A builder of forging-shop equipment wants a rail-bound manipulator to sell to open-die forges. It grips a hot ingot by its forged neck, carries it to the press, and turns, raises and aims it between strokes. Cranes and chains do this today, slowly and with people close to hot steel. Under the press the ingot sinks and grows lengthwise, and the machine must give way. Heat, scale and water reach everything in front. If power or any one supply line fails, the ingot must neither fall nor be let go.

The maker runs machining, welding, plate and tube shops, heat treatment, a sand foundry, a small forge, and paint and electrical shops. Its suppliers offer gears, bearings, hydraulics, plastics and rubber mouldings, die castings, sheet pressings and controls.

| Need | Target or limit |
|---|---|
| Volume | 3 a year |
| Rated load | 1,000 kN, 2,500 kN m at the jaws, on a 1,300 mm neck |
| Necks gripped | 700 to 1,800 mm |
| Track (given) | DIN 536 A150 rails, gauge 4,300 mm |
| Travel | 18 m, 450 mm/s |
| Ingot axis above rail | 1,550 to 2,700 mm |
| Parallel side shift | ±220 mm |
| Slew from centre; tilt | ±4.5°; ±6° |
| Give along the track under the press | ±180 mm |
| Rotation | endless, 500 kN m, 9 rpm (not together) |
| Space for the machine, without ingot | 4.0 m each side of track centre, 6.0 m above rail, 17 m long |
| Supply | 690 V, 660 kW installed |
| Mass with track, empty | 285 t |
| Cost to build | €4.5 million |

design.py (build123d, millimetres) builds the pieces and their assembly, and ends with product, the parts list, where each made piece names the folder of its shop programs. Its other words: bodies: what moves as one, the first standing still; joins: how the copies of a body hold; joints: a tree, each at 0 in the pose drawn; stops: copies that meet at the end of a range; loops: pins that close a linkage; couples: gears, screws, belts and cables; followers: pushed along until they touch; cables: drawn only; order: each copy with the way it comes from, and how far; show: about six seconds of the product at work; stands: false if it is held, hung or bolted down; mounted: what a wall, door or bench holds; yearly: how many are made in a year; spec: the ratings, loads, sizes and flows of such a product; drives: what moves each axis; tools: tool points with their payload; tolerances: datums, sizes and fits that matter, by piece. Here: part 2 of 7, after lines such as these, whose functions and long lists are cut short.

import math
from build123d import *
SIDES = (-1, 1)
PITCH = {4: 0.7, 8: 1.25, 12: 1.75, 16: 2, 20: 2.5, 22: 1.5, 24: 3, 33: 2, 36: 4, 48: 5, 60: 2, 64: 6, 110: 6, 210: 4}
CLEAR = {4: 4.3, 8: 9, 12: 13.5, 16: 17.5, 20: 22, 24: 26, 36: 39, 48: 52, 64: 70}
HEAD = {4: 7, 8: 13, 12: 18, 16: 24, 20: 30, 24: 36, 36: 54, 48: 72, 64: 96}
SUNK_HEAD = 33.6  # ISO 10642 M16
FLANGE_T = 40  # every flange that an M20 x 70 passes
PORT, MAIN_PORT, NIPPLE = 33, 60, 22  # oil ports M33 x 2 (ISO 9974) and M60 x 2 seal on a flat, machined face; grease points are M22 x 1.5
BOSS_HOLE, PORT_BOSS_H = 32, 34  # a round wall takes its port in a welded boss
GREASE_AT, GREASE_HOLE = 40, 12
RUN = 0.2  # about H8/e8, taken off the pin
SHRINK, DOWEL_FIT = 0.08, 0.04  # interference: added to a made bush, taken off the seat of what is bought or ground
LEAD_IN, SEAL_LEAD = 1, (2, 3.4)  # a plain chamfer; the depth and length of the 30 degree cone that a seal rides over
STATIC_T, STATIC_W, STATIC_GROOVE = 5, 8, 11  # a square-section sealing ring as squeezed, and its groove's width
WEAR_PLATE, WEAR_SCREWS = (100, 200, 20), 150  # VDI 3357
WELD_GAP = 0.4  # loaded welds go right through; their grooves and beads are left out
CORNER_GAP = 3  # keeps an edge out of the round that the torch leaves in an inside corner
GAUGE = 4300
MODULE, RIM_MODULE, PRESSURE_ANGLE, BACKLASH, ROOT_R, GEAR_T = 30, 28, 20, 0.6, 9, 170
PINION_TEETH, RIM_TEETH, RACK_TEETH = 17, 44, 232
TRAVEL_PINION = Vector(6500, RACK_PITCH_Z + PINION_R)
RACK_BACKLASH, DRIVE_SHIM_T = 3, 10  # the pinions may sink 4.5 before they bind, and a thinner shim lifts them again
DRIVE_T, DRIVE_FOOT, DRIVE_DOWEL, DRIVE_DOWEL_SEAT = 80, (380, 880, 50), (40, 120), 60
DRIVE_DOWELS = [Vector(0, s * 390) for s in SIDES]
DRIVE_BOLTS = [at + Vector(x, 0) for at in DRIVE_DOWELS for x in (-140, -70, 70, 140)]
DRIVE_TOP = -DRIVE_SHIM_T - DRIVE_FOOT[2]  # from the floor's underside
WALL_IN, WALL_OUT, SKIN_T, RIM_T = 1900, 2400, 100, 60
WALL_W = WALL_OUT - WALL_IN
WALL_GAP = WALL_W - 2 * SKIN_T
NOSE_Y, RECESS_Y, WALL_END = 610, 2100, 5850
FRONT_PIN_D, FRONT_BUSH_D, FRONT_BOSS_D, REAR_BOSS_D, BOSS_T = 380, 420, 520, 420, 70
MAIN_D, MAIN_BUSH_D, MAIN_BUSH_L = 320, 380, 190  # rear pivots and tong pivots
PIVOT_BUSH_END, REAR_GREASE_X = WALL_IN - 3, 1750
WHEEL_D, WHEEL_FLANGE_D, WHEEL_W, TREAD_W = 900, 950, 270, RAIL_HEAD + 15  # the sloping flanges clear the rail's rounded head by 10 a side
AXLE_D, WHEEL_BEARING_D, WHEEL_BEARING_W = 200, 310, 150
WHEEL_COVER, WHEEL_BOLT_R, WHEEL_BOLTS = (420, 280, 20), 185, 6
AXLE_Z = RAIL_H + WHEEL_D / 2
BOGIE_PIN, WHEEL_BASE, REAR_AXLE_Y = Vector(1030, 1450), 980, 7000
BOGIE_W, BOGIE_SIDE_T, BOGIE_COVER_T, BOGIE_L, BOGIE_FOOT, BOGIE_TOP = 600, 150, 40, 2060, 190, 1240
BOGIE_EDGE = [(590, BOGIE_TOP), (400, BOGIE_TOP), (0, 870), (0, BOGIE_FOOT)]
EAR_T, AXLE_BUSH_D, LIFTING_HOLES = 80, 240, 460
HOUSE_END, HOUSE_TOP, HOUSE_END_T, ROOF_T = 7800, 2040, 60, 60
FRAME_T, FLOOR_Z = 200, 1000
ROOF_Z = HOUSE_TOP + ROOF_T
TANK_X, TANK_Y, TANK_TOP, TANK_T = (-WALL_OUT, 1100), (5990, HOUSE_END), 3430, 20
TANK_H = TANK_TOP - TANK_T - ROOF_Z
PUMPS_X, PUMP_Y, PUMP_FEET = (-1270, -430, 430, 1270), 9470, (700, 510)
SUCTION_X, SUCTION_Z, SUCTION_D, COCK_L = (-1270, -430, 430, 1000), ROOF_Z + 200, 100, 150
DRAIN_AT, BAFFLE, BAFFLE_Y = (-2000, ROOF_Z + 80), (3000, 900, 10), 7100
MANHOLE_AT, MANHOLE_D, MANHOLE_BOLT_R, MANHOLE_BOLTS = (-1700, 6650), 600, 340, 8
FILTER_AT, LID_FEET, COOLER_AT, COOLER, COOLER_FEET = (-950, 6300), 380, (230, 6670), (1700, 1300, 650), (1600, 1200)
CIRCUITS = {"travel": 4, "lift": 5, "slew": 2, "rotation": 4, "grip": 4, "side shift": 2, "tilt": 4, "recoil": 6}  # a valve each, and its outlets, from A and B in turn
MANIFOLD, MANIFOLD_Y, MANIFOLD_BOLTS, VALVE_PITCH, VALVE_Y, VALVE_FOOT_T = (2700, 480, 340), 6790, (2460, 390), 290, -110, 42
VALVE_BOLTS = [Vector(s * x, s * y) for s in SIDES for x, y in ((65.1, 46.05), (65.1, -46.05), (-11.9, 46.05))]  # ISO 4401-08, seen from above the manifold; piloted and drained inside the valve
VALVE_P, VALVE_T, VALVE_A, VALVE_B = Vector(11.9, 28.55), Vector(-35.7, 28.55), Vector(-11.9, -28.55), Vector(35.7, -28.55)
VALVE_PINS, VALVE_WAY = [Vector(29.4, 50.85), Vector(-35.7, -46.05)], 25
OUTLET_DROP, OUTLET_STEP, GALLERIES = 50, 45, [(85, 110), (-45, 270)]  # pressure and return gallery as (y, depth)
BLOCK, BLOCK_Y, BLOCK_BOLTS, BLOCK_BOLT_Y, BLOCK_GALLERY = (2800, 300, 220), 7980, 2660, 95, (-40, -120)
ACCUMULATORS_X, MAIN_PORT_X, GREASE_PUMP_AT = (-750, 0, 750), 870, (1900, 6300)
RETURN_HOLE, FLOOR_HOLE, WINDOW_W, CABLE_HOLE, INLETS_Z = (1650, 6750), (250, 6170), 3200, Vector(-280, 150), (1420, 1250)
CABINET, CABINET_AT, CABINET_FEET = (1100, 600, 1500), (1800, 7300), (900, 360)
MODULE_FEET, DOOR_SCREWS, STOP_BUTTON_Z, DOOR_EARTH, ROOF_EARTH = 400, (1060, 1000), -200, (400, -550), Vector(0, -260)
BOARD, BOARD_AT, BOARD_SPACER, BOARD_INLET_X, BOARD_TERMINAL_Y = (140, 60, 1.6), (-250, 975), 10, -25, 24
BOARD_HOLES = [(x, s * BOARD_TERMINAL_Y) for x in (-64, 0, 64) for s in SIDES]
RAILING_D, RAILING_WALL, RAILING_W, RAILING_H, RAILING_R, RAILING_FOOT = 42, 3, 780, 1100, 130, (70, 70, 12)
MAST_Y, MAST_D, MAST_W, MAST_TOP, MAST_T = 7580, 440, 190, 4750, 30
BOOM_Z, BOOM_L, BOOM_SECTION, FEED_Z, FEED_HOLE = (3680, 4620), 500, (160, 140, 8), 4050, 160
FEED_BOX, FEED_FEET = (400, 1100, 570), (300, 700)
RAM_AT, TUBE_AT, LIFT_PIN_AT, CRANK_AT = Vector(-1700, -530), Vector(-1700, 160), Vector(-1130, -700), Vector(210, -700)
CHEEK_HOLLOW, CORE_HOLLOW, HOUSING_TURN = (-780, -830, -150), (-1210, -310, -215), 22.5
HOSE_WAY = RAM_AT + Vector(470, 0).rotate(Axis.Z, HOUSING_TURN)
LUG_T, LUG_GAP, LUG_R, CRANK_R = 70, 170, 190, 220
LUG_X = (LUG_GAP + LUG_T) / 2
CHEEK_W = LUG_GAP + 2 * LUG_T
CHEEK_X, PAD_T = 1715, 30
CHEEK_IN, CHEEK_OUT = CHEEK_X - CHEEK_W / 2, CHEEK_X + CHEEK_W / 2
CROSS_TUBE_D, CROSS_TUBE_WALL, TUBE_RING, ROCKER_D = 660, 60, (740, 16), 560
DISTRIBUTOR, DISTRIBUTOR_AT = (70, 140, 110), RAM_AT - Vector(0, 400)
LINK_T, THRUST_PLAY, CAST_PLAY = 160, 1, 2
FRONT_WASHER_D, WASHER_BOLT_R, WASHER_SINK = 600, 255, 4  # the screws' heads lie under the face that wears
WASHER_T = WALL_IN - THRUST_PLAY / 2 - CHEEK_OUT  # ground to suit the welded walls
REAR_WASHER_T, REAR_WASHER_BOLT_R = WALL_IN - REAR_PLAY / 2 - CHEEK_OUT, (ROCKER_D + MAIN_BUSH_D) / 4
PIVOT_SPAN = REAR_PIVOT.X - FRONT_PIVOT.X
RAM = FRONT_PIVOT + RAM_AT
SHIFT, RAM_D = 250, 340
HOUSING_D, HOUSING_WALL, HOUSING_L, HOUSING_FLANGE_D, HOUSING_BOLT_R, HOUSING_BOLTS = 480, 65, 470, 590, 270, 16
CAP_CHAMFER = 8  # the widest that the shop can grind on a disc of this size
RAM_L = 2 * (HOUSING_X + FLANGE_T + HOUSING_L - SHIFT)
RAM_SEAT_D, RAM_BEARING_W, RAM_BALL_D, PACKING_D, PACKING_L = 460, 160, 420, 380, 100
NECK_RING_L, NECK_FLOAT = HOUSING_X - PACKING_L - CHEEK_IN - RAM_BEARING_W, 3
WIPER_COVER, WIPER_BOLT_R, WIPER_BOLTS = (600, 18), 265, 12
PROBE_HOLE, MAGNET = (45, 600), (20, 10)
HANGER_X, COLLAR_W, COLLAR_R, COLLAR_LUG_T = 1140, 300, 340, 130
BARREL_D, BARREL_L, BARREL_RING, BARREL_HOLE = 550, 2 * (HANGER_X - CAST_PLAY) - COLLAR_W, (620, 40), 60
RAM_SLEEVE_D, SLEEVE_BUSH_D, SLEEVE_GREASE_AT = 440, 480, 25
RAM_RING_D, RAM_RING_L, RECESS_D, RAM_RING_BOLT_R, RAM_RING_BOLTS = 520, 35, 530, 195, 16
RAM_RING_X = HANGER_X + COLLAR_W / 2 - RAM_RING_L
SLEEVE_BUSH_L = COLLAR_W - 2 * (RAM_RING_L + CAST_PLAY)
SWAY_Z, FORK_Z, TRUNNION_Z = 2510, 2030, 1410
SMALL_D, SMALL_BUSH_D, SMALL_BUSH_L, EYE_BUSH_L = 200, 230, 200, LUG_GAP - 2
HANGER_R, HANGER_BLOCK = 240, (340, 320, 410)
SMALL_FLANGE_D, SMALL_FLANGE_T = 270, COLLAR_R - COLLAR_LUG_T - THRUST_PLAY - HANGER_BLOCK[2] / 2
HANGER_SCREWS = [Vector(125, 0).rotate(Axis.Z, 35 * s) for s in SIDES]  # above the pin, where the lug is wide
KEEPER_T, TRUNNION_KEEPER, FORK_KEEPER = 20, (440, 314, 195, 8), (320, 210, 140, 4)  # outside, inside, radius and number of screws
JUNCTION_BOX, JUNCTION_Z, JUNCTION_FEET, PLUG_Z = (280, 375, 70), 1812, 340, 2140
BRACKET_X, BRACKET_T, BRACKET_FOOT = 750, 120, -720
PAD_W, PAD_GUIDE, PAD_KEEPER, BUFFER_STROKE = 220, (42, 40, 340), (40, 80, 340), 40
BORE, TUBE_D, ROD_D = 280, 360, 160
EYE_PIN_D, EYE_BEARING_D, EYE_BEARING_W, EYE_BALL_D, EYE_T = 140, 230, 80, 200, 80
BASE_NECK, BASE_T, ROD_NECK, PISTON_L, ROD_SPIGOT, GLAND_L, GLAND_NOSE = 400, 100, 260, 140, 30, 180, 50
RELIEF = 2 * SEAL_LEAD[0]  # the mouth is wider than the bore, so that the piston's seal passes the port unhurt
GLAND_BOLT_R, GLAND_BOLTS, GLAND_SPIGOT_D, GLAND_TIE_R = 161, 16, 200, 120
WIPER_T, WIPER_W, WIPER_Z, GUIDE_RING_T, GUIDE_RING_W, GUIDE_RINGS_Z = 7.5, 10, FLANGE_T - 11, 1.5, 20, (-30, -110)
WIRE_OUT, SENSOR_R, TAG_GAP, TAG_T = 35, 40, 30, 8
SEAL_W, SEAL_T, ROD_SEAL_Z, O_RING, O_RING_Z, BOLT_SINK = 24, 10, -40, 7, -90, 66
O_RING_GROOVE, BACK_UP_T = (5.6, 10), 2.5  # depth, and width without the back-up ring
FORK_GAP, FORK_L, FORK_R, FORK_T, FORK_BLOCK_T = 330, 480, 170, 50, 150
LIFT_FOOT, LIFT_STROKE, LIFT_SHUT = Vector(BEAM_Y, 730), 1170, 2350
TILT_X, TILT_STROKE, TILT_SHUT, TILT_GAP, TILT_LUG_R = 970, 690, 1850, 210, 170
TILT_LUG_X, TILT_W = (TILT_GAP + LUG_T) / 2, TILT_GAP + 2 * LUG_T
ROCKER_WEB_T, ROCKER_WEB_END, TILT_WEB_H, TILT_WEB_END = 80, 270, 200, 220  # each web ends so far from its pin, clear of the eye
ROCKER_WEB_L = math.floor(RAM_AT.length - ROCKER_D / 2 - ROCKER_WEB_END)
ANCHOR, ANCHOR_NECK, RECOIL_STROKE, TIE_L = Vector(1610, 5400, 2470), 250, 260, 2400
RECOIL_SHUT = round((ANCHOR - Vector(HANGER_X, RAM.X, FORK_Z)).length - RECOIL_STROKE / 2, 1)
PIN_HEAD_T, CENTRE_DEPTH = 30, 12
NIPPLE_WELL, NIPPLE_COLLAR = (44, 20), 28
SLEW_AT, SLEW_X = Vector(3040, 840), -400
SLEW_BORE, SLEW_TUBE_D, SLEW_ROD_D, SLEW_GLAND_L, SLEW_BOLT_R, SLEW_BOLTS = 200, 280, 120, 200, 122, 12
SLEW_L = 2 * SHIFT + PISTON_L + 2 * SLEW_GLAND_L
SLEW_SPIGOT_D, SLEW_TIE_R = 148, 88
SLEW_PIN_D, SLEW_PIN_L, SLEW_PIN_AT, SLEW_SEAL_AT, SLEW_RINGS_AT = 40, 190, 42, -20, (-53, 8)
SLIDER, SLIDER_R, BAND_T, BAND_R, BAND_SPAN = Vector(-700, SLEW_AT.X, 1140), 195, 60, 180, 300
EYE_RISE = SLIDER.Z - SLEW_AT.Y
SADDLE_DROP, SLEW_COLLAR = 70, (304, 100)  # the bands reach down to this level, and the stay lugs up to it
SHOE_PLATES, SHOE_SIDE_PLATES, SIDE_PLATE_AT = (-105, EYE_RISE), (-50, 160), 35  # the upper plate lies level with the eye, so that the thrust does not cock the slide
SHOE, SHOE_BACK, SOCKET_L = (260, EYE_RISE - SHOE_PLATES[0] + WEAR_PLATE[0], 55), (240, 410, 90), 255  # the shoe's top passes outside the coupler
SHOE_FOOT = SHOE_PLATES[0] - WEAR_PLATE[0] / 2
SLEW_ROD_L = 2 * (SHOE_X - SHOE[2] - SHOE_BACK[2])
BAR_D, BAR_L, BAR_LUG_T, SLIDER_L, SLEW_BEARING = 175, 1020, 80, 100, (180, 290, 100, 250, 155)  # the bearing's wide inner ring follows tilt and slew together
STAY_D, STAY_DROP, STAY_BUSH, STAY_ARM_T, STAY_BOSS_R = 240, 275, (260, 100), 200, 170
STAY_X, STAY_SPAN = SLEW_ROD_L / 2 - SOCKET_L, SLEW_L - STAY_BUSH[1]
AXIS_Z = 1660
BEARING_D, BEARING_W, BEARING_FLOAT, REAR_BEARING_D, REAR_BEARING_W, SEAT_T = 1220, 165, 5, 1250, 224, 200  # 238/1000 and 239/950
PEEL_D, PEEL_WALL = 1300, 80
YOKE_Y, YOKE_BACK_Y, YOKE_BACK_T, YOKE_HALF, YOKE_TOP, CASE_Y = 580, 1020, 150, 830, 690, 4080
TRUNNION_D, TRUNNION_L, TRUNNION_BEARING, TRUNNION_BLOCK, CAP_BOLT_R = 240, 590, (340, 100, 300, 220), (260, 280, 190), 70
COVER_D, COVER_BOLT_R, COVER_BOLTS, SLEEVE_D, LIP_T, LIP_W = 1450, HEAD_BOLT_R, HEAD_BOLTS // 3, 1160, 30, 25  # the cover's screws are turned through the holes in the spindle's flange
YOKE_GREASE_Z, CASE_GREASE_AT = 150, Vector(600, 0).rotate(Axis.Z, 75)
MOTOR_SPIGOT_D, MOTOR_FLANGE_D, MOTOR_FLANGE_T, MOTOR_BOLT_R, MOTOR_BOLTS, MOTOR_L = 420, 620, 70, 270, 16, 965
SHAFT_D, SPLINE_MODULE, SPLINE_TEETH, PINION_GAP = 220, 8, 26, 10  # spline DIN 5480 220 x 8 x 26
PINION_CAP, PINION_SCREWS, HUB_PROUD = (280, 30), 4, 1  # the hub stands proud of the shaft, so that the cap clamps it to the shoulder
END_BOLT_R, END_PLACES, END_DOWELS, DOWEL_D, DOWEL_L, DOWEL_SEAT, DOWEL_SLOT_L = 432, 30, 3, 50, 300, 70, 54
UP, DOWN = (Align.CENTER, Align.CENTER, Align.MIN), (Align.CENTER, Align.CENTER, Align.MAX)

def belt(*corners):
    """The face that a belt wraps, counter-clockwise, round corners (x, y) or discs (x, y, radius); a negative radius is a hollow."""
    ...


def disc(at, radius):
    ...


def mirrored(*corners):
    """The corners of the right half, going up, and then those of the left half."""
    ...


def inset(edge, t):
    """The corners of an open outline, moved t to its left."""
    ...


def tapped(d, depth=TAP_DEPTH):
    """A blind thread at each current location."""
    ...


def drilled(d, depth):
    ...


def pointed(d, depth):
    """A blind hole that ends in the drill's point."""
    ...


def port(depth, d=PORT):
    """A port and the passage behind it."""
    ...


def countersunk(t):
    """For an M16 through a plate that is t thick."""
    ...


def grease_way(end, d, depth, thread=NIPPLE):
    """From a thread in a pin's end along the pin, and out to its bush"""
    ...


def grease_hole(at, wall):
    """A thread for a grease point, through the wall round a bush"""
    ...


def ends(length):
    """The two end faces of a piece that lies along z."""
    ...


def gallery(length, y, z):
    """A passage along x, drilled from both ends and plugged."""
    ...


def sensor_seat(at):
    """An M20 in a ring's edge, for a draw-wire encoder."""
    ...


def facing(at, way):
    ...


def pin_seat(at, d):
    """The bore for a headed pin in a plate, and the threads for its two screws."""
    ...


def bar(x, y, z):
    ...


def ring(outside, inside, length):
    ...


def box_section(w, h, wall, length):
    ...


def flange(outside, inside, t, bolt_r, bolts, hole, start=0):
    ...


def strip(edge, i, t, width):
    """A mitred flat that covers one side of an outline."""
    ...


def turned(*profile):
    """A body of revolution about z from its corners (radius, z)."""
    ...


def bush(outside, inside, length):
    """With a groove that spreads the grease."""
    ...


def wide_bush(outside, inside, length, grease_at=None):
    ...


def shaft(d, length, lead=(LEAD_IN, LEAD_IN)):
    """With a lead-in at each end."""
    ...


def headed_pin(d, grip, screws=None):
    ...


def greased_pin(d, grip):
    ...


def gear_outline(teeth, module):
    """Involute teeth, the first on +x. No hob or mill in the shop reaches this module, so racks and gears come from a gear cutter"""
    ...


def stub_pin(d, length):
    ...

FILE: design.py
def make_roof():
    middle = (WALL_END + HOUSE_END) / 2
    with BuildPart() as p:
        Box(GAUGE + BOGIE_W, HOUSE_END - WALL_END, ROOF_T)
        with Locations((CABINET_AT[0], CABINET_AT[1] - middle)), GridLocations(*CABINET_FEET, 2, 2):
            Hole(10)
        with Locations((GREASE_PUMP_AT[0], GREASE_PUMP_AT[1] - middle)), GridLocations(LID_FEET, LID_FEET, 2, 2):
            Hole(10)
        with Locations(CABLE_HOLE + Vector(CABINET_AT[0], CABINET_AT[1] - middle), (RETURN_HOLE[0], RETURN_HOLE[1] - middle)):
            Hole(75)  # cables from the cabinet, and the return line
        with Locations(facing(CABLE_HOLE + ROOF_EARTH + Vector(CABINET_AT[0], CABINET_AT[1] - middle, -ROOF_T / 2), (0, 0, -1))):
            tapped(8, 18)
    return p.part


def motor_seat(at):
    with Locations(at):
        Hole(MOTOR_SPIGOT_D / 2)
        with PolarLocations(MOTOR_BOLT_R, MOTOR_BOLTS):
            Hole(18)


def make_drive_bracket():
    top = FLOOR_Z - FRAME_T + DRIVE_TOP - TRAVEL_PINION.Y
    with BuildPart() as p:
        extrude(belt((0, 0, 330), (330, top), (-330, top)), DRIVE_T / 2, both=True)
        motor_seat((0, 0))
    return p.part


def drive_plate(t, dowel_hole):
    with BuildPart() as p:
        Box(*DRIVE_FOOT[:2], t)
        with Locations(*DRIVE_BOLTS):
            Hole(CLEAR[36] / 2)
        with Locations(*DRIVE_DOWELS):
            Hole(dowel_hole / 2)
    return p.part


def make_drive_foot():
    return drive_plate(DRIVE_FOOT[2], DRIVE_DOWEL[0])


def make_drive_shim():
    """Chosen in thickness to set the pinion's mesh, and changed as wheels and rails wear"""
    return drive_plate(DRIVE_SHIM_T, DRIVE_DOWEL[0] + 2)


def make_tank_side():
    return bar(TANK_Y[1] - TANK_Y[0], TANK_H, TANK_T)


def make_tank_front():
    return bar(TANK_X[1] - TANK_X[0] - 2 * TANK_T, TANK_H, TANK_T)


def make_tank_back():
    with BuildPart() as p:
        add(make_tank_front())
        with Locations(*[(x - sum(TANK_X) / 2, z - ROOF_Z - TANK_H / 2) for x, z in [DRAIN_AT, *[(x, SUCTION_Z) for x in SUCTION_X]]]):
            Hole((SUCTION_D + WELD_GAP) / 2)
    return p.part


def make_tank_lid():
    middle = Vector(sum(TANK_X) / 2, sum(TANK_Y) / 2)
    with BuildPart() as p:
        Box(TANK_X[1] - TANK_X[0], TANK_Y[1] - TANK_Y[0], TANK_T)
        with Locations(Vector(FILTER_AT) - middle):
            Hole(111)
        for at, feet in ((FILTER_AT, (LID_FEET, LID_FEET)), (COOLER_AT, COOLER_FEET)):
            with Locations(Vector(at) - middle), GridLocations(*feet, 2, 2):
                Hole(10)
        with Locations(Vector(MANHOLE_AT) - middle):
            Hole(MANHOLE_D / 2)
            with PolarLocations(MANHOLE_BOLT_R, MANHOLE_BOLTS):
                Hole(10)
    return p.part


def make_tank_baffle():
    """The oil goes round its end from the filter to the pumps"""
    return bar(*BAFFLE)


def make_mast_side():
    with BuildPart() as p:
        Box(MAST_D, MAST_TOP - MAST_T - TANK_TOP, MAST_T, align=(Align.CENTER, Align.MIN, Align.CENTER))
        with Locations((0, FEED_Z - TANK_TOP)):
            Hole(FEED_HOLE / 2)
    return p.part


def make_mast_cap():
    return bar(MAST_D, MAST_W, MAST_T)


def make_boom():
    with BuildPart() as p:
        add(box_section(*BOOM_SECTION, BOOM_L))
        with Locations(facing((0, -BOOM_SECTION[1] / 2, 0), (0, -1, 0))):
            drilled(10, BOOM_SECTION[2])  # vent
    return p.part


def make_boom_stay():
    return bar(BOOM_Z[1] - BOOM_Z[0] - BOOM_SECTION[1], 40, 12)


def make_boom_plate():
    with BuildPart() as p:
        Box(*FEED_BOX[:2], MAST_T)
        with Locations((0, FEED_Z - sum(BOOM_Z) / 2)):
            Hole(FEED_HOLE / 2)
        with GridLocations(*FEED_FEET, 2, 2):
            Hole(10)
    return p.part


def make_railing():
    with BuildPart() as p:
        with BuildLine():
            FilletPolyline((-RAILING_W / 2, 0), (-RAILING_W / 2, RAILING_H), (RAILING_W / 2, RAILING_H), (RAILING_W / 2, 0), radius=RAILING_R)
        with BuildSketch(Plane.XZ), Locations((-RAILING_W / 2, 0)):
            Circle(RAILING_D / 2)
            Circle(RAILING_D / 2 - RAILING_WALL, mode=Mode.SUBTRACT)
        sweep()
        with Locations(facing((-RAILING_W / 2 - RAILING_D / 2, 40, 0), (-1, 0, 0))):
            drilled(6, 6)  # vent
    return p.part


def make_railing_foot():
    return bar(*RAILING_FOOT)


def make_knee_rail():
    return bar(RAILING_W + RAILING_D, 50, 6)


def valve_places():
    return [Vector((k - (len(CIRCUITS) - 1) / 2) * VALVE_PITCH, VALVE_Y) for k in range(len(CIRCUITS))]


def outlet_places():
    """The valve's port that each outlet leads from, and its depth under the valves, by circuit, pair and port."""
    return {(name, n // 2, n % 2): (at + (VALVE_A, VALVE_B)[n % 2], OUTLET_DROP + n * OUTLET_STEP) for at, (name, outlets) in zip(valve_places(), CIRCUITS.items()) for n in range(outlets)}


def make_manifold():
    """A pressure and a return gallery feed eight valves; the valves' outlets leave by the front face"""
    length, depth, _ = MANIFOLD
    with BuildPart() as p:
        Box(*MANIFOLD, align=DOWN)
        with GridLocations(*MANIFOLD_BOLTS, 2, 2):
            Hole(CLEAR[48] / 2)
        for s, (y, drop) in zip(SIDES, GALLERIES):
            gallery(length, y, -drop)
            with Locations(facing((s * MAIN_PORT_X, depth / 2, -drop), (0, 1, 0))):
                port(depth / 2 - y - 10, MAIN_PORT)
        for at in valve_places():
            with Locations(at + VALVE_P):
                drilled(VALVE_WAY, GALLERIES[0][1])
            with Locations(facing((at.X + VALVE_P.X, depth / 2, -GALLERIES[0][1]), (0, 1, 0))):
                port(depth / 2 - at.Y - VALVE_P.Y + 8)  # through the pressure gallery, and plugged
            with Locations(at + VALVE_T):
                pointed(VALVE_WAY, GALLERIES[1][1])
            with Locations(*[at + bolt for bolt in VALVE_BOLTS]):
                tapped(12, 22)
            with Locations(*[at + pin for pin in VALVE_PINS]):
                drilled(7.5, 8)
        for at, drop in outlet_places().values():
            with Locations(at):
                drilled(VALVE_WAY, drop)
            with Locations(facing((at.X, -depth / 2, -drop), (0, -1, 0))):
                port(depth / 2 + at.Y + 8)
    return p.part


def make_accumulator_block():
    (length, depth, _), (y, z) = BLOCK, BLOCK_GALLERY
    with BuildPart() as p:
        Box(*BLOCK, align=DOWN)
        with Locations((0, BLOCK_BOLT_Y)), GridLocations(BLOCK_BOLTS, 0, 2, 1):
            Hole(CLEAR[36] / 2)
        gallery(length, y, z)
        with Locations(facing((-MAIN_PORT_X, -depth / 2, z), (0, -1, 0))):
            port(depth / 2 + y - 10, MAIN_PORT)
        with Locations(*[(x, y) for x in ACCUMULATORS_X]):
            port(-z - 10, MAIN_PORT)
        with Locations(*[facing((x, depth / 2, z), (0, 1, 0)) for x in PUMPS_X]):
            port(depth / 2 - y)
    return p.part


def make_sensor_board():
    with BuildPart() as p:
        Box(*BOARD, align=UP)
        with Locations(*BOARD_HOLES):
            Hole(CLEAR[4] / 2)
    return p.part


# ---- Bogies and wheels

def make_bogie_side():
    edge = [(BOGIE_EDGE[0][0] + CORNER_GAP, BOGIE_TOP), *BOGIE_EDGE[1:]]
    with BuildPart() as p:
        extrude(belt(*[(c.X, c.Y) for c in inset(edge, BOGIE_COVER_T)], (BOGIE_L, BOGIE_FOOT), (BOGIE_L, 950), (1770, BOGIE_TOP), edge[0]), BOGIE_SIDE_T / 2, both=True)
        for s in SIDES:
            pin_seat((BOGIE_PIN.X + s * WHEEL_BASE / 2, AXLE_Z), AXLE_D)
    return p.part


def make_bogie_top():
    with BuildPart() as p:
        add(strip(BOGIE_EDGE, 0, BOGIE_COVER_T, BOGIE_W))
        with Locations(*[facing(((BOGIE_EDGE[0][0] - BOGIE_EDGE[1][0]) / 2, 0, s * LIFTING_HOLES / 2), (0, -1, 0)) for s in SIDES]):
            drilled(36, BOGIE_COVER_T)  # for lifting eyes
    return p.part


def make_bogie_slope():
    return strip(BOGIE_EDGE, 1, BOGIE_COVER_T, BOGIE_W)


def make_bogie_front():
    return strip(BOGIE_EDGE, 2, BOGIE_COVER_T, BOGIE_W)


def make_bogie_tie():
    return bar(600, RIM_T - 10, WALL_GAP)


def make_bogie_ear():
    with BuildPart() as p:
        extrude(belt(*mirrored((290, -500, 100), (290, -310, 100), (0, 0, LUG_R))), EAR_T / 2, both=True)
        pin_seat((0, 0), AXLE_D)
    return p.part


def make_bogie_bush():
    seat, collar = (AXLE_BUSH_D + SHRINK) / 2, (BOGIE_W - WALL_W) / 2 - THRUST_PLAY
    return turned((AXLE_D / 2, -SKIN_T), (seat - 1, -SKIN_T), (seat, 1 - SKIN_T), (seat, 0), (145, 0), (145, collar), (AXLE_D / 2, collar))


def make_bogie_pin():
    grip, bush_at = BOGIE_W + 2 * EAR_T, EAR_T + (BOGIE_W - WALL_W + SKIN_T) / 2
    with BuildPart() as p:
        add(headed_pin(AXLE_D, grip))
        grease_way(Pos(0, 0, PIN_HEAD_T), AXLE_D, PIN_HEAD_T + bush_at)
        grease_way(Pos(0, 0, -grip) * Rot(180, 0, 0), AXLE_D, bush_at)
    return p.part


def make_axle():
    return headed_pin(AXLE_D, BOGIE_W)


def make_axle_spacer():
    return ring(AXLE_BUSH_D, AXLE_D + 1, (WALL_GAP - WHEEL_BEARING_W) / 2)


def make_wheel():
    r, web = WHEEL_D / 2, WHEEL_BEARING_W / 2
    half = [((WHEEL_BEARING_D - SHRINK) / 2, web), (230, web), (260, 50), (350, 50), (400, WHEEL_W / 2), (WHEEL_FLANGE_D / 2, WHEEL_W / 2), (WHEEL_FLANGE_D / 2, TREAD_W / 2 + 8), (r, TREAD_W / 2)]
    with BuildPart() as p:
        add(turned(*[(x, -z) for x, z in half], *reversed(half)))
        with Locations(*ends(WHEEL_BEARING_W)), PolarLocations(WHEEL_BOLT_R, WHEEL_BOLTS):
            tapped(20, 36)
    return p.part


def make_wheel_cover():
    """One on each side holds the wheel on its bearing's outer ring"""
    return flange(*WHEEL_COVER, WHEEL_BOLT_R, WHEEL_BOLTS, CLEAR[20])


def spline(root, tip):
    """The flanks of shaft and hub fit without play. Their involutes are drawn straight"""
    middle, slope = (SHAFT_D - 1.1 * SPLINE_MODULE) / 2, math.tan(math.radians(30))
    half = lambda r: math.pi * middle / SPLINE_TEETH / 2 - (r - middle) * slope
    tooth = [Vector(d / 2, s * half(d / 2)) for d, s in ((root, -1), (tip, -1), (tip, 1), (root, 1))]
    return belt(*[disc(at.rotate(Axis.Z, k * 360 / SPLINE_TEETH), 0) for k in range(SPLINE_TEETH) for at in tooth])


def make_pinion(module):
    with BuildPart() as p:
        extrude(gear_outline(PINION_TEETH, module), GEAR_T / 2, both=True)
        extrude(spline(SHAFT_D - 2 * SPLINE_MODULE, SHAFT_D), GEAR_T / 2, both=True, mode=Mode.SUBTRACT)
    return p.part


def make_pinion_cap():
    return flange(PINION_CAP[0], 0, PINION_CAP[1], CAP_BOLT_R, PINION_SCREWS, CLEAR[20])


# ---- Levers

def cheek_plate():
    with BuildPart() as p:
        extrude(belt((0, 0, 380), disc(TUBE_AT, 410), disc(RAM_AT, 400), disc(LIFT_PIN_AT, LUG_R), CHEEK_HOLLOW, disc(CRANK_AT, CRANK_R)), LUG_T / 2, both=True)
        Hole(FRONT_BUSH_D / 2)
        with Locations(RAM_AT):
            Hole(RAM_SEAT_D / 2)
        with Locations(HOSE_WAY):
            Hole(40)  # to the ram's housing
        with Locations(LIFT_PIN_AT):
            Hole(EYE_PIN_D / 2)
        with Locations(CRANK_AT):
            Hole(AXLE_D / 2)
    return p.part


def make_inner_cheek():
    with BuildPart() as p:
        add(cheek_plate())
        with Locations(RAM_AT), PolarLocations(WIPER_BOLT_R, WIPER_BOLTS, 180 / WIPER_BOLTS):
            Hole(8)
        with Locations(facing(LIFT_PIN_AT - Vector(0, LUG_R), (0, -1, 0))):
            Hole(CLEAR[20] / 2, LUG_R - EYE_PIN_D / 2 + 5)
        with Locations(facing(CRANK_AT + Vector(CRANK_R, 0), (1, 0, 0))):
            drilled(CLEAR[20], CRANK_R - AXLE_D / 2 + 5)
        with BuildSketch(), Locations(LIFT_PIN_AT - Vector(0, LUG_R), Pos(CRANK_AT + Vector(CRANK_R, 0)) * Rot(0, 0, 90)):
            RectangleRounded(70, 40, 15)  # the heads of the flush pins' screws lie in these notches
        extrude(amount=LUG_T, both=True, mode=Mode.SUBTRACT)
        with Locations(facing(DISTRIBUTOR_AT, (0, -1, 0))):
            tapped(20, 28)
    return p.part


def make_outer_cheek():
    with BuildPart() as p:
        add(cheek_plate())
        with PolarLocations(WASHER_BOLT_R, 2):
            Hole(8)  # for the thrust washer
    return p.part


def make_cheek_core():
    with BuildPart() as p:
        extrude(belt((0, 0, 335), disc(TUBE_AT, 365), (RAM_AT.X - 50, RAM_AT.Y - 40, 305), CORE_HOLLOW), LUG_GAP / 2, both=True)
        Hole(FRONT_BUSH_D / 2)
        with Locations(RAM_AT):
            Hole(RAM_SEAT_D / 2)
    return p.part


def make_cheek_pad():
    with BuildPart() as p:
        extrude(belt((0, 0, 375), disc(TUBE_AT - RAM_AT, 375)), PAD_T / 2, both=True)
        Hole(RAM_SEAT_D / 2)
        with PolarLocations(HOUSING_BOLT_R, HOUSING_BOLTS, 180 / HOUSING_BOLTS):
            Hole(10)
    return p.part


def make_cross_tube():
    with BuildPart() as p:
        add(ring(CROSS_TUBE_D, CROSS_TUBE_D - 2 * CROSS_TUBE_WALL, 2 * CHEEK_IN))
        with Locations(facing((CROSS_TUBE_D / 2, 0, 0), (1, 0, 0))):
            drilled(12, CROSS_TUBE_WALL + 5)  # vent
    return p.part


def make_tube_ring():
    return ring(TUBE_RING[0], CROSS_TUBE_D + WELD_GAP, TUBE_RING[1])


def make_front_bush():
    return wide_bush(FRONT_BUSH_D, FRONT_PIN_D, PIVOT_BUSH_END - CHEEK_IN)


def make_main_bush():
    return wide_bush(MAIN_BUSH_D, MAIN_D, MAIN_BUSH_L, REAR_GREASE_X - PIVOT_BUSH_END + MAIN_BUSH_L / 2)


def thrust_washer(d, bush_d, t, bolt_r):
    with BuildPart() as p:
        add(ring(d, bush_d + 1, t))
        with Locations((0, 0, t / 2)), PolarLocations(bolt_r, 2):
            CounterSinkHole(CLEAR[16] / 2, SUNK_HEAD / 2 + WASHER_SINK, counter_sink_angle=90)
    return p.part


def make_front_washer():
    """It takes the side shift's thrust from the cheek to the wall"""
    return thrust_washer(FRONT_WASHER_D, FRONT_BUSH_D, WASHER_T, WASHER_BOLT_R)


def make_rear_washer():
    return thrust_washer(ROCKER_D, MAIN_BUSH_D, REAR_WASHER_T, REAR_WASHER_BOLT_R)


def make_rocker_tube():
    with BuildPart() as p:
        add(ring(ROCKER_D, MAIN_BUSH_D, 2 * CHEEK_OUT))
        for s in SIDES:
            grease_hole((ROCKER_D / 2, 0, s * REAR_GREASE_X), (ROCKER_D - MAIN_BUSH_D) / 2)
        with Locations(*ends(2 * CHEEK_OUT)), PolarLocations(REAR_WASHER_BOLT_R, 2):
            tapped(16, 30)
    return p.part


def rocker_plate(at, pin, *edge):
    with BuildPart() as p:
        extrude(belt((0, 0, 390), *edge), LUG_T / 2, both=True)
        Hole((ROCKER_D + WELD_GAP) / 2)
        pin_seat(at, pin)
    return p.part


def make_rocker_arm():
    """It is arched, to clear the gear case at full lift and slew"""
    return rocker_plate(RAM_AT, EYE_PIN_D, (-850, -210, 300), disc(RAM_AT, LUG_R), (-670, -730, -300))


def make_rocker_web():
    """It joins a pair of arms into one beam, which takes the side load of the leaning tilt cylinder"""
    return bar(ROCKER_WEB_L, TILT_GAP, ROCKER_WEB_T)


def make_rocker_crank():
    return rocker_plate(CRANK_AT, AXLE_D, disc(CRANK_AT, CRANK_R))


def link(length, eye_r, waist, bore, t):
    with BuildPart() as p:
        with BuildSketch():
            Rectangle(length, waist, align=(Align.MIN, Align.CENTER))
            with Locations((0, 0), (length, 0)):
                Circle(eye_r)
        extrude(amount=t / 2, both=True)
        with Locations((0, 0), (length, 0)):
            Hole(bore / 2)
    return p.part


def make_coupler():
    return link(PIVOT_SPAN, 180, 200, AXLE_BUSH_D, LINK_T)


def make_coupler_bush():
    return bush(AXLE_BUSH_D, AXLE_D, EYE_BUSH_L)


def make_coupler_pin():
    return greased_pin(AXLE_D, CHEEK_W)


# ---- Side shift and hangers

def make_ram():
    """Hardened and polished: it is too long for the shop's chrome bath"""
    with BuildPart() as p:
        add(shaft(RAM_D - RUN, RAM_L, SEAL_LEAD))
        with Locations(Plane.YZ):
            Hole((DOWEL_D - DOWEL_FIT) / 2)
        with Locations((0, 0, RAM_L / 2)):
            pointed(*PROBE_HOLE)
    return p.part


def make_ram_sleeve():
    """It stiffens the ram, and takes the hangers' load out to its own ends, nearer the bearings"""
    with BuildPart() as p:
        add(ring(RAM_SLEEVE_D - RUN, RAM_D - RUN / 2, 2 * RAM_RING_X))
        chamfer(p.edges().filter_by(GeomType.CIRCLE), LEAD_IN)
        with Locations(Plane.YZ):
            Hole(DOWEL_D / 2)
        with Locations(*ends(2 * RAM_RING_X)), PolarLocations(RAM_RING_BOLT_R, RAM_RING_BOLTS):
            tapped(16, 30)
    return p.part


def make_sleeve_bush():
    return wide_bush(SLEEVE_BUSH_D, RAM_SLEEVE_D, SLEEVE_BUSH_L, SLEEVE_GREASE_AT)


def sunk_flange(outside, inside, t, bolt_r, bolts, start=0):
    with BuildPart() as p:
        add(ring(outside, inside, t))
        with Locations((0, 0, t / 2)), PolarLocations(bolt_r, bolts, start):
            countersunk(t)
    return p.part


def make_ram_ring():
    return sunk_flange(RAM_RING_D, RAM_D + 6, RAM_RING_L, RAM_RING_BOLT_R, RAM_RING_BOLTS)


def make_wiper_cover():
    return sunk_flange(WIPER_COVER[0], PACKING_D, WIPER_COVER[1], WIPER_BOLT_R, WIPER_BOLTS, 180 / WIPER_BOLTS)


def make_neck_ring():
    """It runs close on the ram, so that the packing cannot extrude, and floats in its seat as the ram bends"""
    return ring(RAM_SEAT_D - NECK_FLOAT, RAM_D + RUN, NECK_RING_L)


def make_stuffing_box():
    return ring(RAM_SEAT_D - RUN, PACKING_D, PACKING_L)


def make_housing_flange():
    return flange(HOUSING_FLANGE_D, HOUSING_D - 2 * HOUSING_WALL, FLANGE_T, HOUSING_BOLT_R, HOUSING_BOLTS, CLEAR[20], 180 / HOUSING_BOLTS)


def make_housing_tube():
    with BuildPart() as p:
        add(ring(HOUSING_D, HOUSING_D - 2 * HOUSING_WALL, HOUSING_L))
        with Locations(facing((HOUSING_D / 2, 0, 0), (1, 0, 0))):
            drilled(BOSS_HOLE, HOUSING_WALL + 5)
    return p.part


def make_housing_cap():
    with BuildPart() as p:
        Cylinder(HOUSING_D / 2, FLANGE_T)
        chamfer(p.edges().sort_by(Axis.Z)[-1], CAP_CHAMFER)
    return p.part


def make_sensor_cap():
    with BuildPart() as p:
        add(make_housing_cap())
        Hole(PORT / 2)
    return p.part


def make_barrel():
    wall = (BARREL_D - SLEEVE_BUSH_D) / 2
    with BuildPart() as p:
        add(ring(BARREL_D, SLEEVE_BUSH_D, BARREL_L))
        with Locations(facing((-BARREL_D / 2, 0, 0), (-1, 0, 0))):
            drilled(BARREL_HOLE, wall + 5)  # the ram's dowel goes in here
        for s in SIDES:
            grease_hole((BARREL_D / 2, 0, s * ((BARREL_L - SLEEVE_BUSH_L) / 2 + SLEEVE_GREASE_AT)), wall)
    return p.part


def make_barrel_ring():
    return ring(BARREL_RING[0], BARREL_D + WELD_GAP, BARREL_RING[1])


def make_barrel_boss():
    r = (BARREL_HOLE + SHRINK) / 2
    return turned((0, -30), (r - LEAD_IN, -30), (r, LEAD_IN - 30), (r, 0), (55, 0), (55, 12), (52, 15), (0, 15))


def make_barrel_bracket():
    with BuildPart() as p:
        extrude(belt(*mirrored((490, BRACKET_FOOT + 60, 60), (330, -310), (330, -15))), BRACKET_T / 2, both=True)
        Hole(BARREL_D / 2)
    return p.part


def make_pad_guide():
    return bar(*PAD_GUIDE)


def make_pad_keeper():
    return bar(*PAD_KEEPER)

def make_collar():
    drop = SWAY_Z - RAM.Y
    with BuildPart() as p:
        Cylinder(COLLAR_R, COLLAR_W)
        for x in (-COLLAR_R, COLLAR_R - COLLAR_LUG_T):
            extrude(Plane.YZ.offset(x) * belt((drop - 20, 0, COLLAR_W / 2), (0, -COLLAR_W / 2), (0, COLLAR_W / 2)), COLLAR_LUG_T)
        Hole(SLEEVE_BUSH_D / 2)
        for s in SIDES:
            with BuildSketch(Plane.XY.offset(s * SLEEVE_BUSH_L / 2)):  # a ram ring's recess
                Circle(RECESS_D / 2)
            extrude(amount=s * COLLAR_W, mode=Mode.SUBTRACT)
        grease_hole((COLLAR_R, -GREASE_HOLE / 2, SLEEVE_GREASE_AT), COLLAR_R - SLEEVE_BUSH_D / 2)
        with Locations(Plane((COLLAR_R, drop, 0), x_dir=(0, 1, 0), z_dir=(1, 0, 0))):
            drilled(SMALL_D, 2 * COLLAR_R)
            with Locations(*HANGER_SCREWS):
                tapped(20)
    return p.part


def make_hanger_block():
    with BuildPart() as p:
        Box(*HANGER_BLOCK)
        Hole(SMALL_BUSH_D / 2)
    return p.part


def make_hanger_link():
    top, neck = SWAY_Z - HANGER_BLOCK[0] / 2 - TRUNNION_Z, HANGER_BLOCK[2] / 2 - 10
    with BuildPart() as p:
        extrude(belt(*mirrored((0, 0, HANGER_R), (HANGER_R, top - 170), (neck, top - 60), (neck, top))), LINK_T / 2, both=True)
        Hole((TRUNNION_BEARING[0] - SHRINK) / 2)
        with Locations((0, FORK_Z - TRUNNION_Z)):
            Hole((EYE_BEARING_D - SHRINK) / 2)
        with Locations(*[facing((-HANGER_R, JUNCTION_Z - TRUNNION_Z + s * JUNCTION_FEET / 2, 0), (-1, 0, 0)) for s in SIDES]):
            tapped(8, 18)
        with Locations(facing((-HANGER_R, PLUG_Z - TRUNNION_Z, 0), (-1, 0, 0))):
            port(HANGER_R - 50, 36)  # grease for the fork's bearing
        for at, (_, _, radius, count) in (((0, 0), TRUNNION_KEEPER), ((0, FORK_Z - TRUNNION_Z), FORK_KEEPER)):
            with Locations(at), Locations(*ends(LINK_T)), PolarLocations(radius, count, 180 / count):
                tapped(16, 30)
    return p.part


def keeper(outside, inside, bolt_r, bolts):
    return flange(outside, inside, KEEPER_T, bolt_r, bolts, CLEAR[16], 180 / bolts)


def make_trunnion_keeper():
    return keeper(*TRUNNION_KEEPER)


def make_fork_keeper():
    return keeper(*FORK_KEEPER)


def make_trunnion_ring():
    """One on each side of a bearing's outer ring: the inner one is welded in, and a keeper holds the outer one"""
    return ring(TRUNNION_BEARING[0] - RUN, TRUNNION_KEEPER[1], (LINK_T - TRUNNION_BEARING[1]) / 2)


def make_fork_ring():
    return ring(EYE_BEARING_D - RUN, FORK_KEEPER[1], (LINK_T - EYE_BEARING_W) / 2)


def make_hanger_pin():
    with BuildPart() as p:
        add(headed_pin(SMALL_D, 2 * COLLAR_R, HANGER_SCREWS))
        grease_way(Pos(0, 0, -2 * COLLAR_R) * Rot(180, 0, 90), SMALL_D, COLLAR_R, 36)  # it comes out sideways, between the two bushes
    return p.part


def make_small_bush():
    """Its flange takes the recoil's thrust from the hanger block to the collar"""
    with BuildPart() as p:
        add(bush(SMALL_BUSH_D, SMALL_D, SMALL_BUSH_L))
        with Locations((0, 0, (SMALL_BUSH_L - SMALL_FLANGE_T) / 2)):
            add(ring(SMALL_FLANGE_D, SMALL_D + 2 * LEAD_IN, SMALL_FLANGE_T))
    return p.part


# ---- Cylinders

def eye(neck, foot):
    with BuildPart() as p:
        extrude(belt((0, 0, LUG_R), (foot, neck), (-foot, neck)), EYE_T / 2, both=True)
        Hole((EYE_BEARING_D - SHRINK) / 2)
    return p.part


def make_base_eye():
    return eye(BASE_NECK, 140)


def make_rod_eye():
    return eye(ROD_NECK, 68)


def make_cylinder_base():
    with BuildPart() as p:
        Cylinder(TUBE_D / 2, BASE_T)
        with Locations(facing((0, TUBE_D / 2, 0), (0, 1, 0))):
            pointed(BOSS_HOLE, 90)
        with Locations((0, 100, BASE_T / 2)):
            drilled(25, BASE_T / 2)
    return p.part


def tube_length(stroke):
    return stroke + PISTON_L + GLAND_L


def rod_port_z(stroke):
    return stroke + PISTON_L + GLAND_NOSE / 2


def mouth(bore, z, depth):
    """The corners (radius, z) from a honed bore out to its end at z: a cone, the relief with the port in it, and a second cone. The first is a countersink's"""
    step, lead = SEAL_LEAD
    return [(bore / 2, z - depth - step), (bore / 2 + step, z - depth), (bore / 2 + step, z - lead), (bore / 2 + 2 * step, z)]


def cylinder_tube(stroke):
    length = tube_length(stroke)
    with BuildPart() as p:
        add(turned((BORE / 2, 0), *mouth(BORE, length, GLAND_L), (TUBE_D / 2, length), (TUBE_D / 2, 0)))
        with Locations((0, 0, length)), PolarLocations(GLAND_BOLT_R, GLAND_BOLTS, 180 / GLAND_BOLTS):
            tapped(20)
        with Locations(facing((0, TUBE_D / 2, rod_port_z(stroke)), (0, 1, 0))):
            drilled(BOSS_HOLE, 45)
    return p.part


def make_lift_tube():
    return cylinder_tube(LIFT_STROKE)


def make_tilt_tube():
    return cylinder_tube(TILT_STROKE)


def make_recoil_tube():
    return cylinder_tube(RECOIL_STROKE)


def rod_length(shut, neck):
    return shut - BASE_NECK - BASE_T - PISTON_L + ROD_SPIGOT - neck


def cylinder_rod(length):
    r, (step, lead) = (ROD_D - RUN) / 2, SEAL_LEAD
    with BuildPart() as p:
        add(turned((0, -length), (r, -length), (r, -lead), (r - step, 0), (0, 0)))
        tapped(64, 106)
    return p.part


def make_lift_rod():
    return cylinder_rod(rod_length(LIFT_SHUT, ROD_NECK))


def make_tilt_rod():
    return cylinder_rod(rod_length(TILT_SHUT, ROD_NECK))


def make_recoil_rod():
    return cylinder_rod(rod_length(RECOIL_SHUT, FORK_L + TIE_L))


def make_recoil_tie():
    """It lengthens the chromed rod to the fork."""
    with BuildPart() as p:
        Cylinder(ROD_D / 2, TIE_L, align=DOWN)
    return p.part


def groove(outside, inside, z, width=SEAL_W):
    with Locations((0, 0, z)):
        add(ring(outside, inside, width), mode=Mode.SUBTRACT)


def make_piston():
    with BuildPart() as p:
        Cylinder((BORE - 1) / 2, PISTON_L, align=DOWN)
        chamfer(p.edges().filter_by(GeomType.CIRCLE), LEAD_IN)
        groove(BORE, BORE - 2 * SEAL_T, -PISTON_L / 2)
        for z in GUIDE_RINGS_Z:
            groove(BORE, BORE - 2 * GUIDE_RING_T, z, GUIDE_RING_W)
        Hole(CLEAR[64] / 2)
        drilled(ROD_D, ROD_SPIGOT)
        groove(ROD_D + 2 * STATIC_T, ROD_D, -ROD_SPIGOT / 2, STATIC_GROOVE)
        with Locations(facing((0, 0, -PISTON_L), (0, 0, -1))):
            drilled(HEAD[64] + 8, BOLT_SINK)
    return p.part


def gland(bore, rod, length, spigot, tie_r):
    """Its nose lets the oil in from the port; it holds a rod seal and a wiper inside, and an O-ring and its back-up ring outside. It is screwed to its ring, and comes out with it."""
    with BuildPart() as p:
        Cylinder((bore + RELIEF - RUN / 2) / 2, length - GLAND_NOSE, align=DOWN)
        Cylinder(bore / 2 - 12, length, align=DOWN)
        Cylinder(spigot / 2, FLANGE_T, align=UP)
        Hole(rod / 2)
        groove(rod + 2 * SEAL_T, rod, ROD_SEAL_Z)
        groove(rod + 2 * WIPER_T, rod, WIPER_Z, WIPER_W)
        groove(bore + RELIEF, bore + RELIEF - 2 * O_RING_GROOVE[0], O_RING_Z + BACK_UP_T / 2, O_RING_GROOVE[1] + BACK_UP_T)
        with PolarLocations(tie_r, 4, 45):
            tapped(12, 24)
    return p.part


def make_gland():
    return gland(BORE, ROD_D, GLAND_L, GLAND_SPIGOT_D, GLAND_TIE_R)


def gland_ring(d, spigot, bolt_r, bolts, tie_r, sensor_way):
    with BuildPart() as p:
        add(flange(d, spigot + 4, FLANGE_T, bolt_r, bolts, CLEAR[20], 180 / bolts))
        with PolarLocations(tie_r, 4, 45):
            Hole(CLEAR[12] / 2)
        sensor_seat(sensor_way * d / 2)
    return p.part


def make_gland_ring():
    return gland_ring(TUBE_D, GLAND_SPIGOT_D, GLAND_BOLT_R, GLAND_BOLTS, GLAND_TIE_R, Vector(0, 1))


def make_wire_tag():
    """It draws the encoder's wire"""
    with BuildPart() as p:
        extrude(belt((-45, 50), (45, 50), (0, TUBE_D / 2 + WIRE_OUT, 12)), TAG_T)
        Hole((ROD_D - RUN) / 2)
    return p.part


def make_eye_pin():
    return greased_pin(EYE_PIN_D, CHEEK_W)


def flush_pin(d):
    end = Pos(0, 0, CHEEK_W / 2)
    with BuildPart() as p:
        add(shaft(d - RUN, CHEEK_W))
        with Locations(end * Pos(GREASE_AT, 0)):
            pointed(NIPPLE_WELL[0], NIPPLE_WELL[1] - 0.3 * (NIPPLE_WELL[0] - NIPPLE_COLLAR))
        grease_way(end * Pos(0, 0, -NIPPLE_WELL[1]), d, CHEEK_W / 2 - NIPPLE_WELL[1])
        with Locations(facing((0, -d / 2, LUG_X), (0, -1, 0))):
            tapped(20)
    return p.part


def make_lift_pin():
    """It lies flush, for the collar passes it at full lift and side shift; a screw across it holds it"""
    return flush_pin(EYE_PIN_D)


def make_crank_pin():
    """The coupler's front pin lies flush, for the recoil tie passes it at full side shift; a screw across it holds it"""
    return flush_pin(AXLE_D)


def make_tilt_pin():
    return greased_pin(EYE_PIN_D, TILT_W)


def make_fork_plate():
    with BuildPart() as p:
        extrude(belt((0, 0, FORK_R), (FORK_L, -FORK_R), (FORK_L, FORK_R)), FORK_T / 2, both=True)
        pin_seat((0, 0), EYE_PIN_D)
    return p.part


def make_fork_block():
    return bar(FORK_GAP, 2 * FORK_R, FORK_BLOCK_T)


def make_fork_pin():
    return headed_pin(EYE_PIN_D, FORK_GAP + 2 * FORK_T)


def make_fork_spacer():
    return ring(EYE_PIN_D + 25, EYE_PIN_D + 1, (FORK_GAP - EYE_BUSH_L) / 2)


def make_slew_tube():
    with BuildPart() as p:
        half = [*mouth(SLEW_BORE, SLEW_L / 2, SLEW_GLAND_L), (SLEW_TUBE_D / 2, SLEW_L / 2)]
        add(turned(*half, *[(r, -z) for r, z in reversed(half)]))
        for s in SIDES:
            with Locations(Plane((0, 0, s * SLEW_L / 2), x_dir=(1, 0, 0), z_dir=(0, 0, s))), PolarLocations(SLEW_BOLT_R, SLEW_BOLTS, 180 / SLEW_BOLTS):
                tapped(20)
            with Locations(facing((SLEW_TUBE_D / 2, 0, s * (SLEW_L / 2 - SLEW_GLAND_L + GLAND_NOSE / 2)), (1, 0, 0))):
                drilled(BOSS_HOLE, 40)
    return p.part


def make_slew_gland():
    return gland(SLEW_BORE, SLEW_ROD_D, SLEW_GLAND_L, SLEW_SPIGOT_D, SLEW_TIE_R)


def make_slew_gland_ring():
    return gland_ring(SLEW_TUBE_D, SLEW_SPIGOT_D, SLEW_BOLT_R, SLEW_BOLTS, SLEW_TIE_R, Vector(1, 0))


def make_slew_piston():
    with BuildPart() as p:
        add(ring(SLEW_BORE - 1, SLEW_ROD_D - RUN - SHRINK, PISTON_L))
        groove(SLEW_BORE, SLEW_BORE - 2 * SEAL_T, SLEW_SEAL_AT)
        for z in SLEW_RINGS_AT:
            groove(SLEW_BORE, SLEW_BORE - 2 * GUIDE_RING_T, z, GUIDE_RING_W)
        with Locations(facing((0, 0, SLEW_PIN_AT), (1, 0, 0))):
            Hole(SLEW_PIN_D / 2)
    return p.part


def make_dowel(d, length):
    """With a thread to pull it by."""
    with BuildPart() as p:
        Cylinder(d / 2, length)
        chamfer(p.edges().filter_by(GeomType.CIRCLE), 2)
        with Locations((0, 0, length / 2)):
            drilled(20 - PITCH[20], 40)
    return p.part


def make_slew_rod():
    with BuildPart() as p:
        add(shaft(SLEW_ROD_D - RUN, SLEW_ROD_L, SEAL_LEAD))
        with Locations(*ends(SLEW_ROD_L)):
            tapped(64, 106)
        with Locations(facing((0, 0, SLEW_X + SLEW_PIN_AT), (1, 0, 0))):
            Hole((SLEW_PIN_D - DOWEL_FIT) / 2)
    return p.part


def shoe_seats():
    """Two wear plates bear on the way, and two on each guide."""
    return [Pos(0, y) * Rot(0, 0, 90) for y in SHOE_PLATES] + [Plane((s * SHOE[0] / 2, y, -SIDE_PLATE_AT), x_dir=(0, 0, 1), z_dir=(s, 0, 0)).location for s in SIDES for y in SHOE_SIDE_PLATES]


def make_slew_shoe():
    with BuildPart() as p:
        with Locations((0, SHOE_FOOT)):
            Box(*SHOE, align=(Align.CENTER, Align.MIN, Align.MAX))
        Hole(HEAD[64] / 2 + 4)
        with Locations(*shoe_seats()), GridLocations(0, WEAR_SCREWS, 1, 2):
            tapped(12, 22)
    return p.part


def make_shoe_back():
    """The rod's end is bolted to it"""
    with BuildPart() as p:
        with Locations((0, SHOE_FOOT)):
            Box(*SHOE_BACK, align=(Align.CENTER, Align.MIN, Align.MAX))
        Hole(CLEAR[64] / 2)
    return p.part


def make_slew_socket():
    return ring(SHOE_BACK[0], SLEW_ROD_D, SOCKET_L)


def make_slew_band():
    with BuildPart() as p:
        extrude(belt((0, 0, BAND_R), (90, BAND_R), (-90, BAND_R)), BAND_T / 2, both=True)
        Hole((SLEW_TUBE_D + WELD_GAP) / 2)
        split(bisect_by=Plane.ZX.offset(-SADDLE_DROP), keep=Keep.TOP)
    return p.part


def make_slew_collar():
    return ring(SLEW_COLLAR[0], SLEW_TUBE_D + WELD_GAP, SLEW_COLLAR[1])


def make_stay_arm():
    """The encoder's wire is hooked to its ear"""
    with BuildPart() as p:
        extrude(belt((0, 0, SHOE[0] / 2), (0, -STAY_DROP, STAY_BOSS_R), (SLEW_TUBE_D / 2 + WIRE_OUT, 0, 10)), STAY_ARM_T / 2, both=True)
        Hole(SLEW_ROD_D / 2)
        with Locations((0, -STAY_DROP)):
            Hole((STAY_D - RUN - SHRINK) / 2)
        with Locations(facing((0, -STAY_DROP, 0), (1, 0, 0))):
            Hole(DOWEL_D / 2)
    return p.part


def make_stay_bar():
    with BuildPart() as p:
        add(shaft(STAY_D - RUN, 2 * STAY_X))
        with Locations(*[facing((0, 0, s * (STAY_X - STAY_ARM_T / 2)), (1, 0, 0)) for s in SIDES]):
            Hole((DOWEL_D - DOWEL_FIT) / 2)
    return p.part


def make_stay_lug():
    with BuildPart() as p:
        extrude(belt(*mirrored((0, -STAY_DROP, STAY_BOSS_R), (STAY_BOSS_R, -SADDLE_DROP))), STAY_BUSH[1] / 2, both=True)
        Hole((SLEW_TUBE_D + WELD_GAP) / 2)
        with Locations((0, -STAY_DROP)):
            Hole((STAY_BUSH[0] - SHRINK) / 2)
    return p.part


def make_slew_eye():
    """It stands on the tube and on its two bands"""
    half, foot, shoulder = (BAND_SPAN - BAND_T) / 2 - CORNER_GAP, SLEW_TUBE_D / 2 - EYE_RISE, BAND_R - EYE_RISE
    with BuildPart() as p:
        extrude(belt(*mirrored((half, foot), (half, shoulder), (SLIDER_R, shoulder), (0, 0, SLIDER_R))), SLEW_BEARING[2] / 2, both=True)
        Hole((SLEW_BEARING[1] - SHRINK) / 2)
    return p.part


def make_slider_bar():
    return shaft(BAR_D - RUN, BAR_L)


def make_bar_lug():
    at = Vector(SLIDER.X, SLIDER.Z - AXIS_Z)
    across = at.normalized().rotate(Axis.Z, 90) * 200
    with BuildPart() as p:
        extrude(belt((0, 0, 130), disc(across - at * 0.3, 0), disc(-across - at * 0.3, 0)), BAR_LUG_T / 2, both=True)
        Hole((BAR_D - RUN - SHRINK) / 2)
        with Locations(-at):
            Hole(PEEL_D / 2)
    return p.part


# ---- Peel

def make_yoke():
    with BuildPart() as p:
        extrude(belt(*mirrored((455, -920), (YOKE_HALF, -530), (YOKE_HALF, 230), (490, YOKE_TOP))), SEAT_T / 2, both=True)
        Hole((BEARING_D - SHRINK) / 2)
        with Locations((0, 0, SEAT_T / 2)), PolarLocations(COVER_BOLT_R, COVER_BOLTS):
            tapped(20)
        grease_hole((YOKE_HALF, YOKE_GREASE_Z, 0), YOKE_HALF - math.sqrt(BEARING_D**2 / 4 - YOKE_GREASE_Z**2))
    return p.part


def make_yoke_back():
    with BuildPart() as p:
        extrude(belt(*mirrored((455, -820), (YOKE_HALF, -530), (YOKE_HALF - 560, YOKE_TOP + 40 - 560, 560))), YOKE_BACK_T / 2, both=True)
        Hole((PEEL_D + WELD_GAP) / 2)
    return p.part


def make_peel_tube():
    return ring(PEEL_D, PEEL_D - 2 * PEEL_WALL, CASE_Y - YOKE_Y - SEAT_T)


def make_trunnion_block():
    with BuildPart() as p:
        radius, back, t = TRUNNION_BLOCK
        extrude(belt((0, 0, radius), (back, -radius), (back, radius)), t / 2, both=True)
        Hole((TRUNNION_D - SHRINK) / 2)
    return p.part


def make_trunnion():  # its inner end is welded between the two yokes
    return stub_pin(TRUNNION_D, TRUNNION_L)
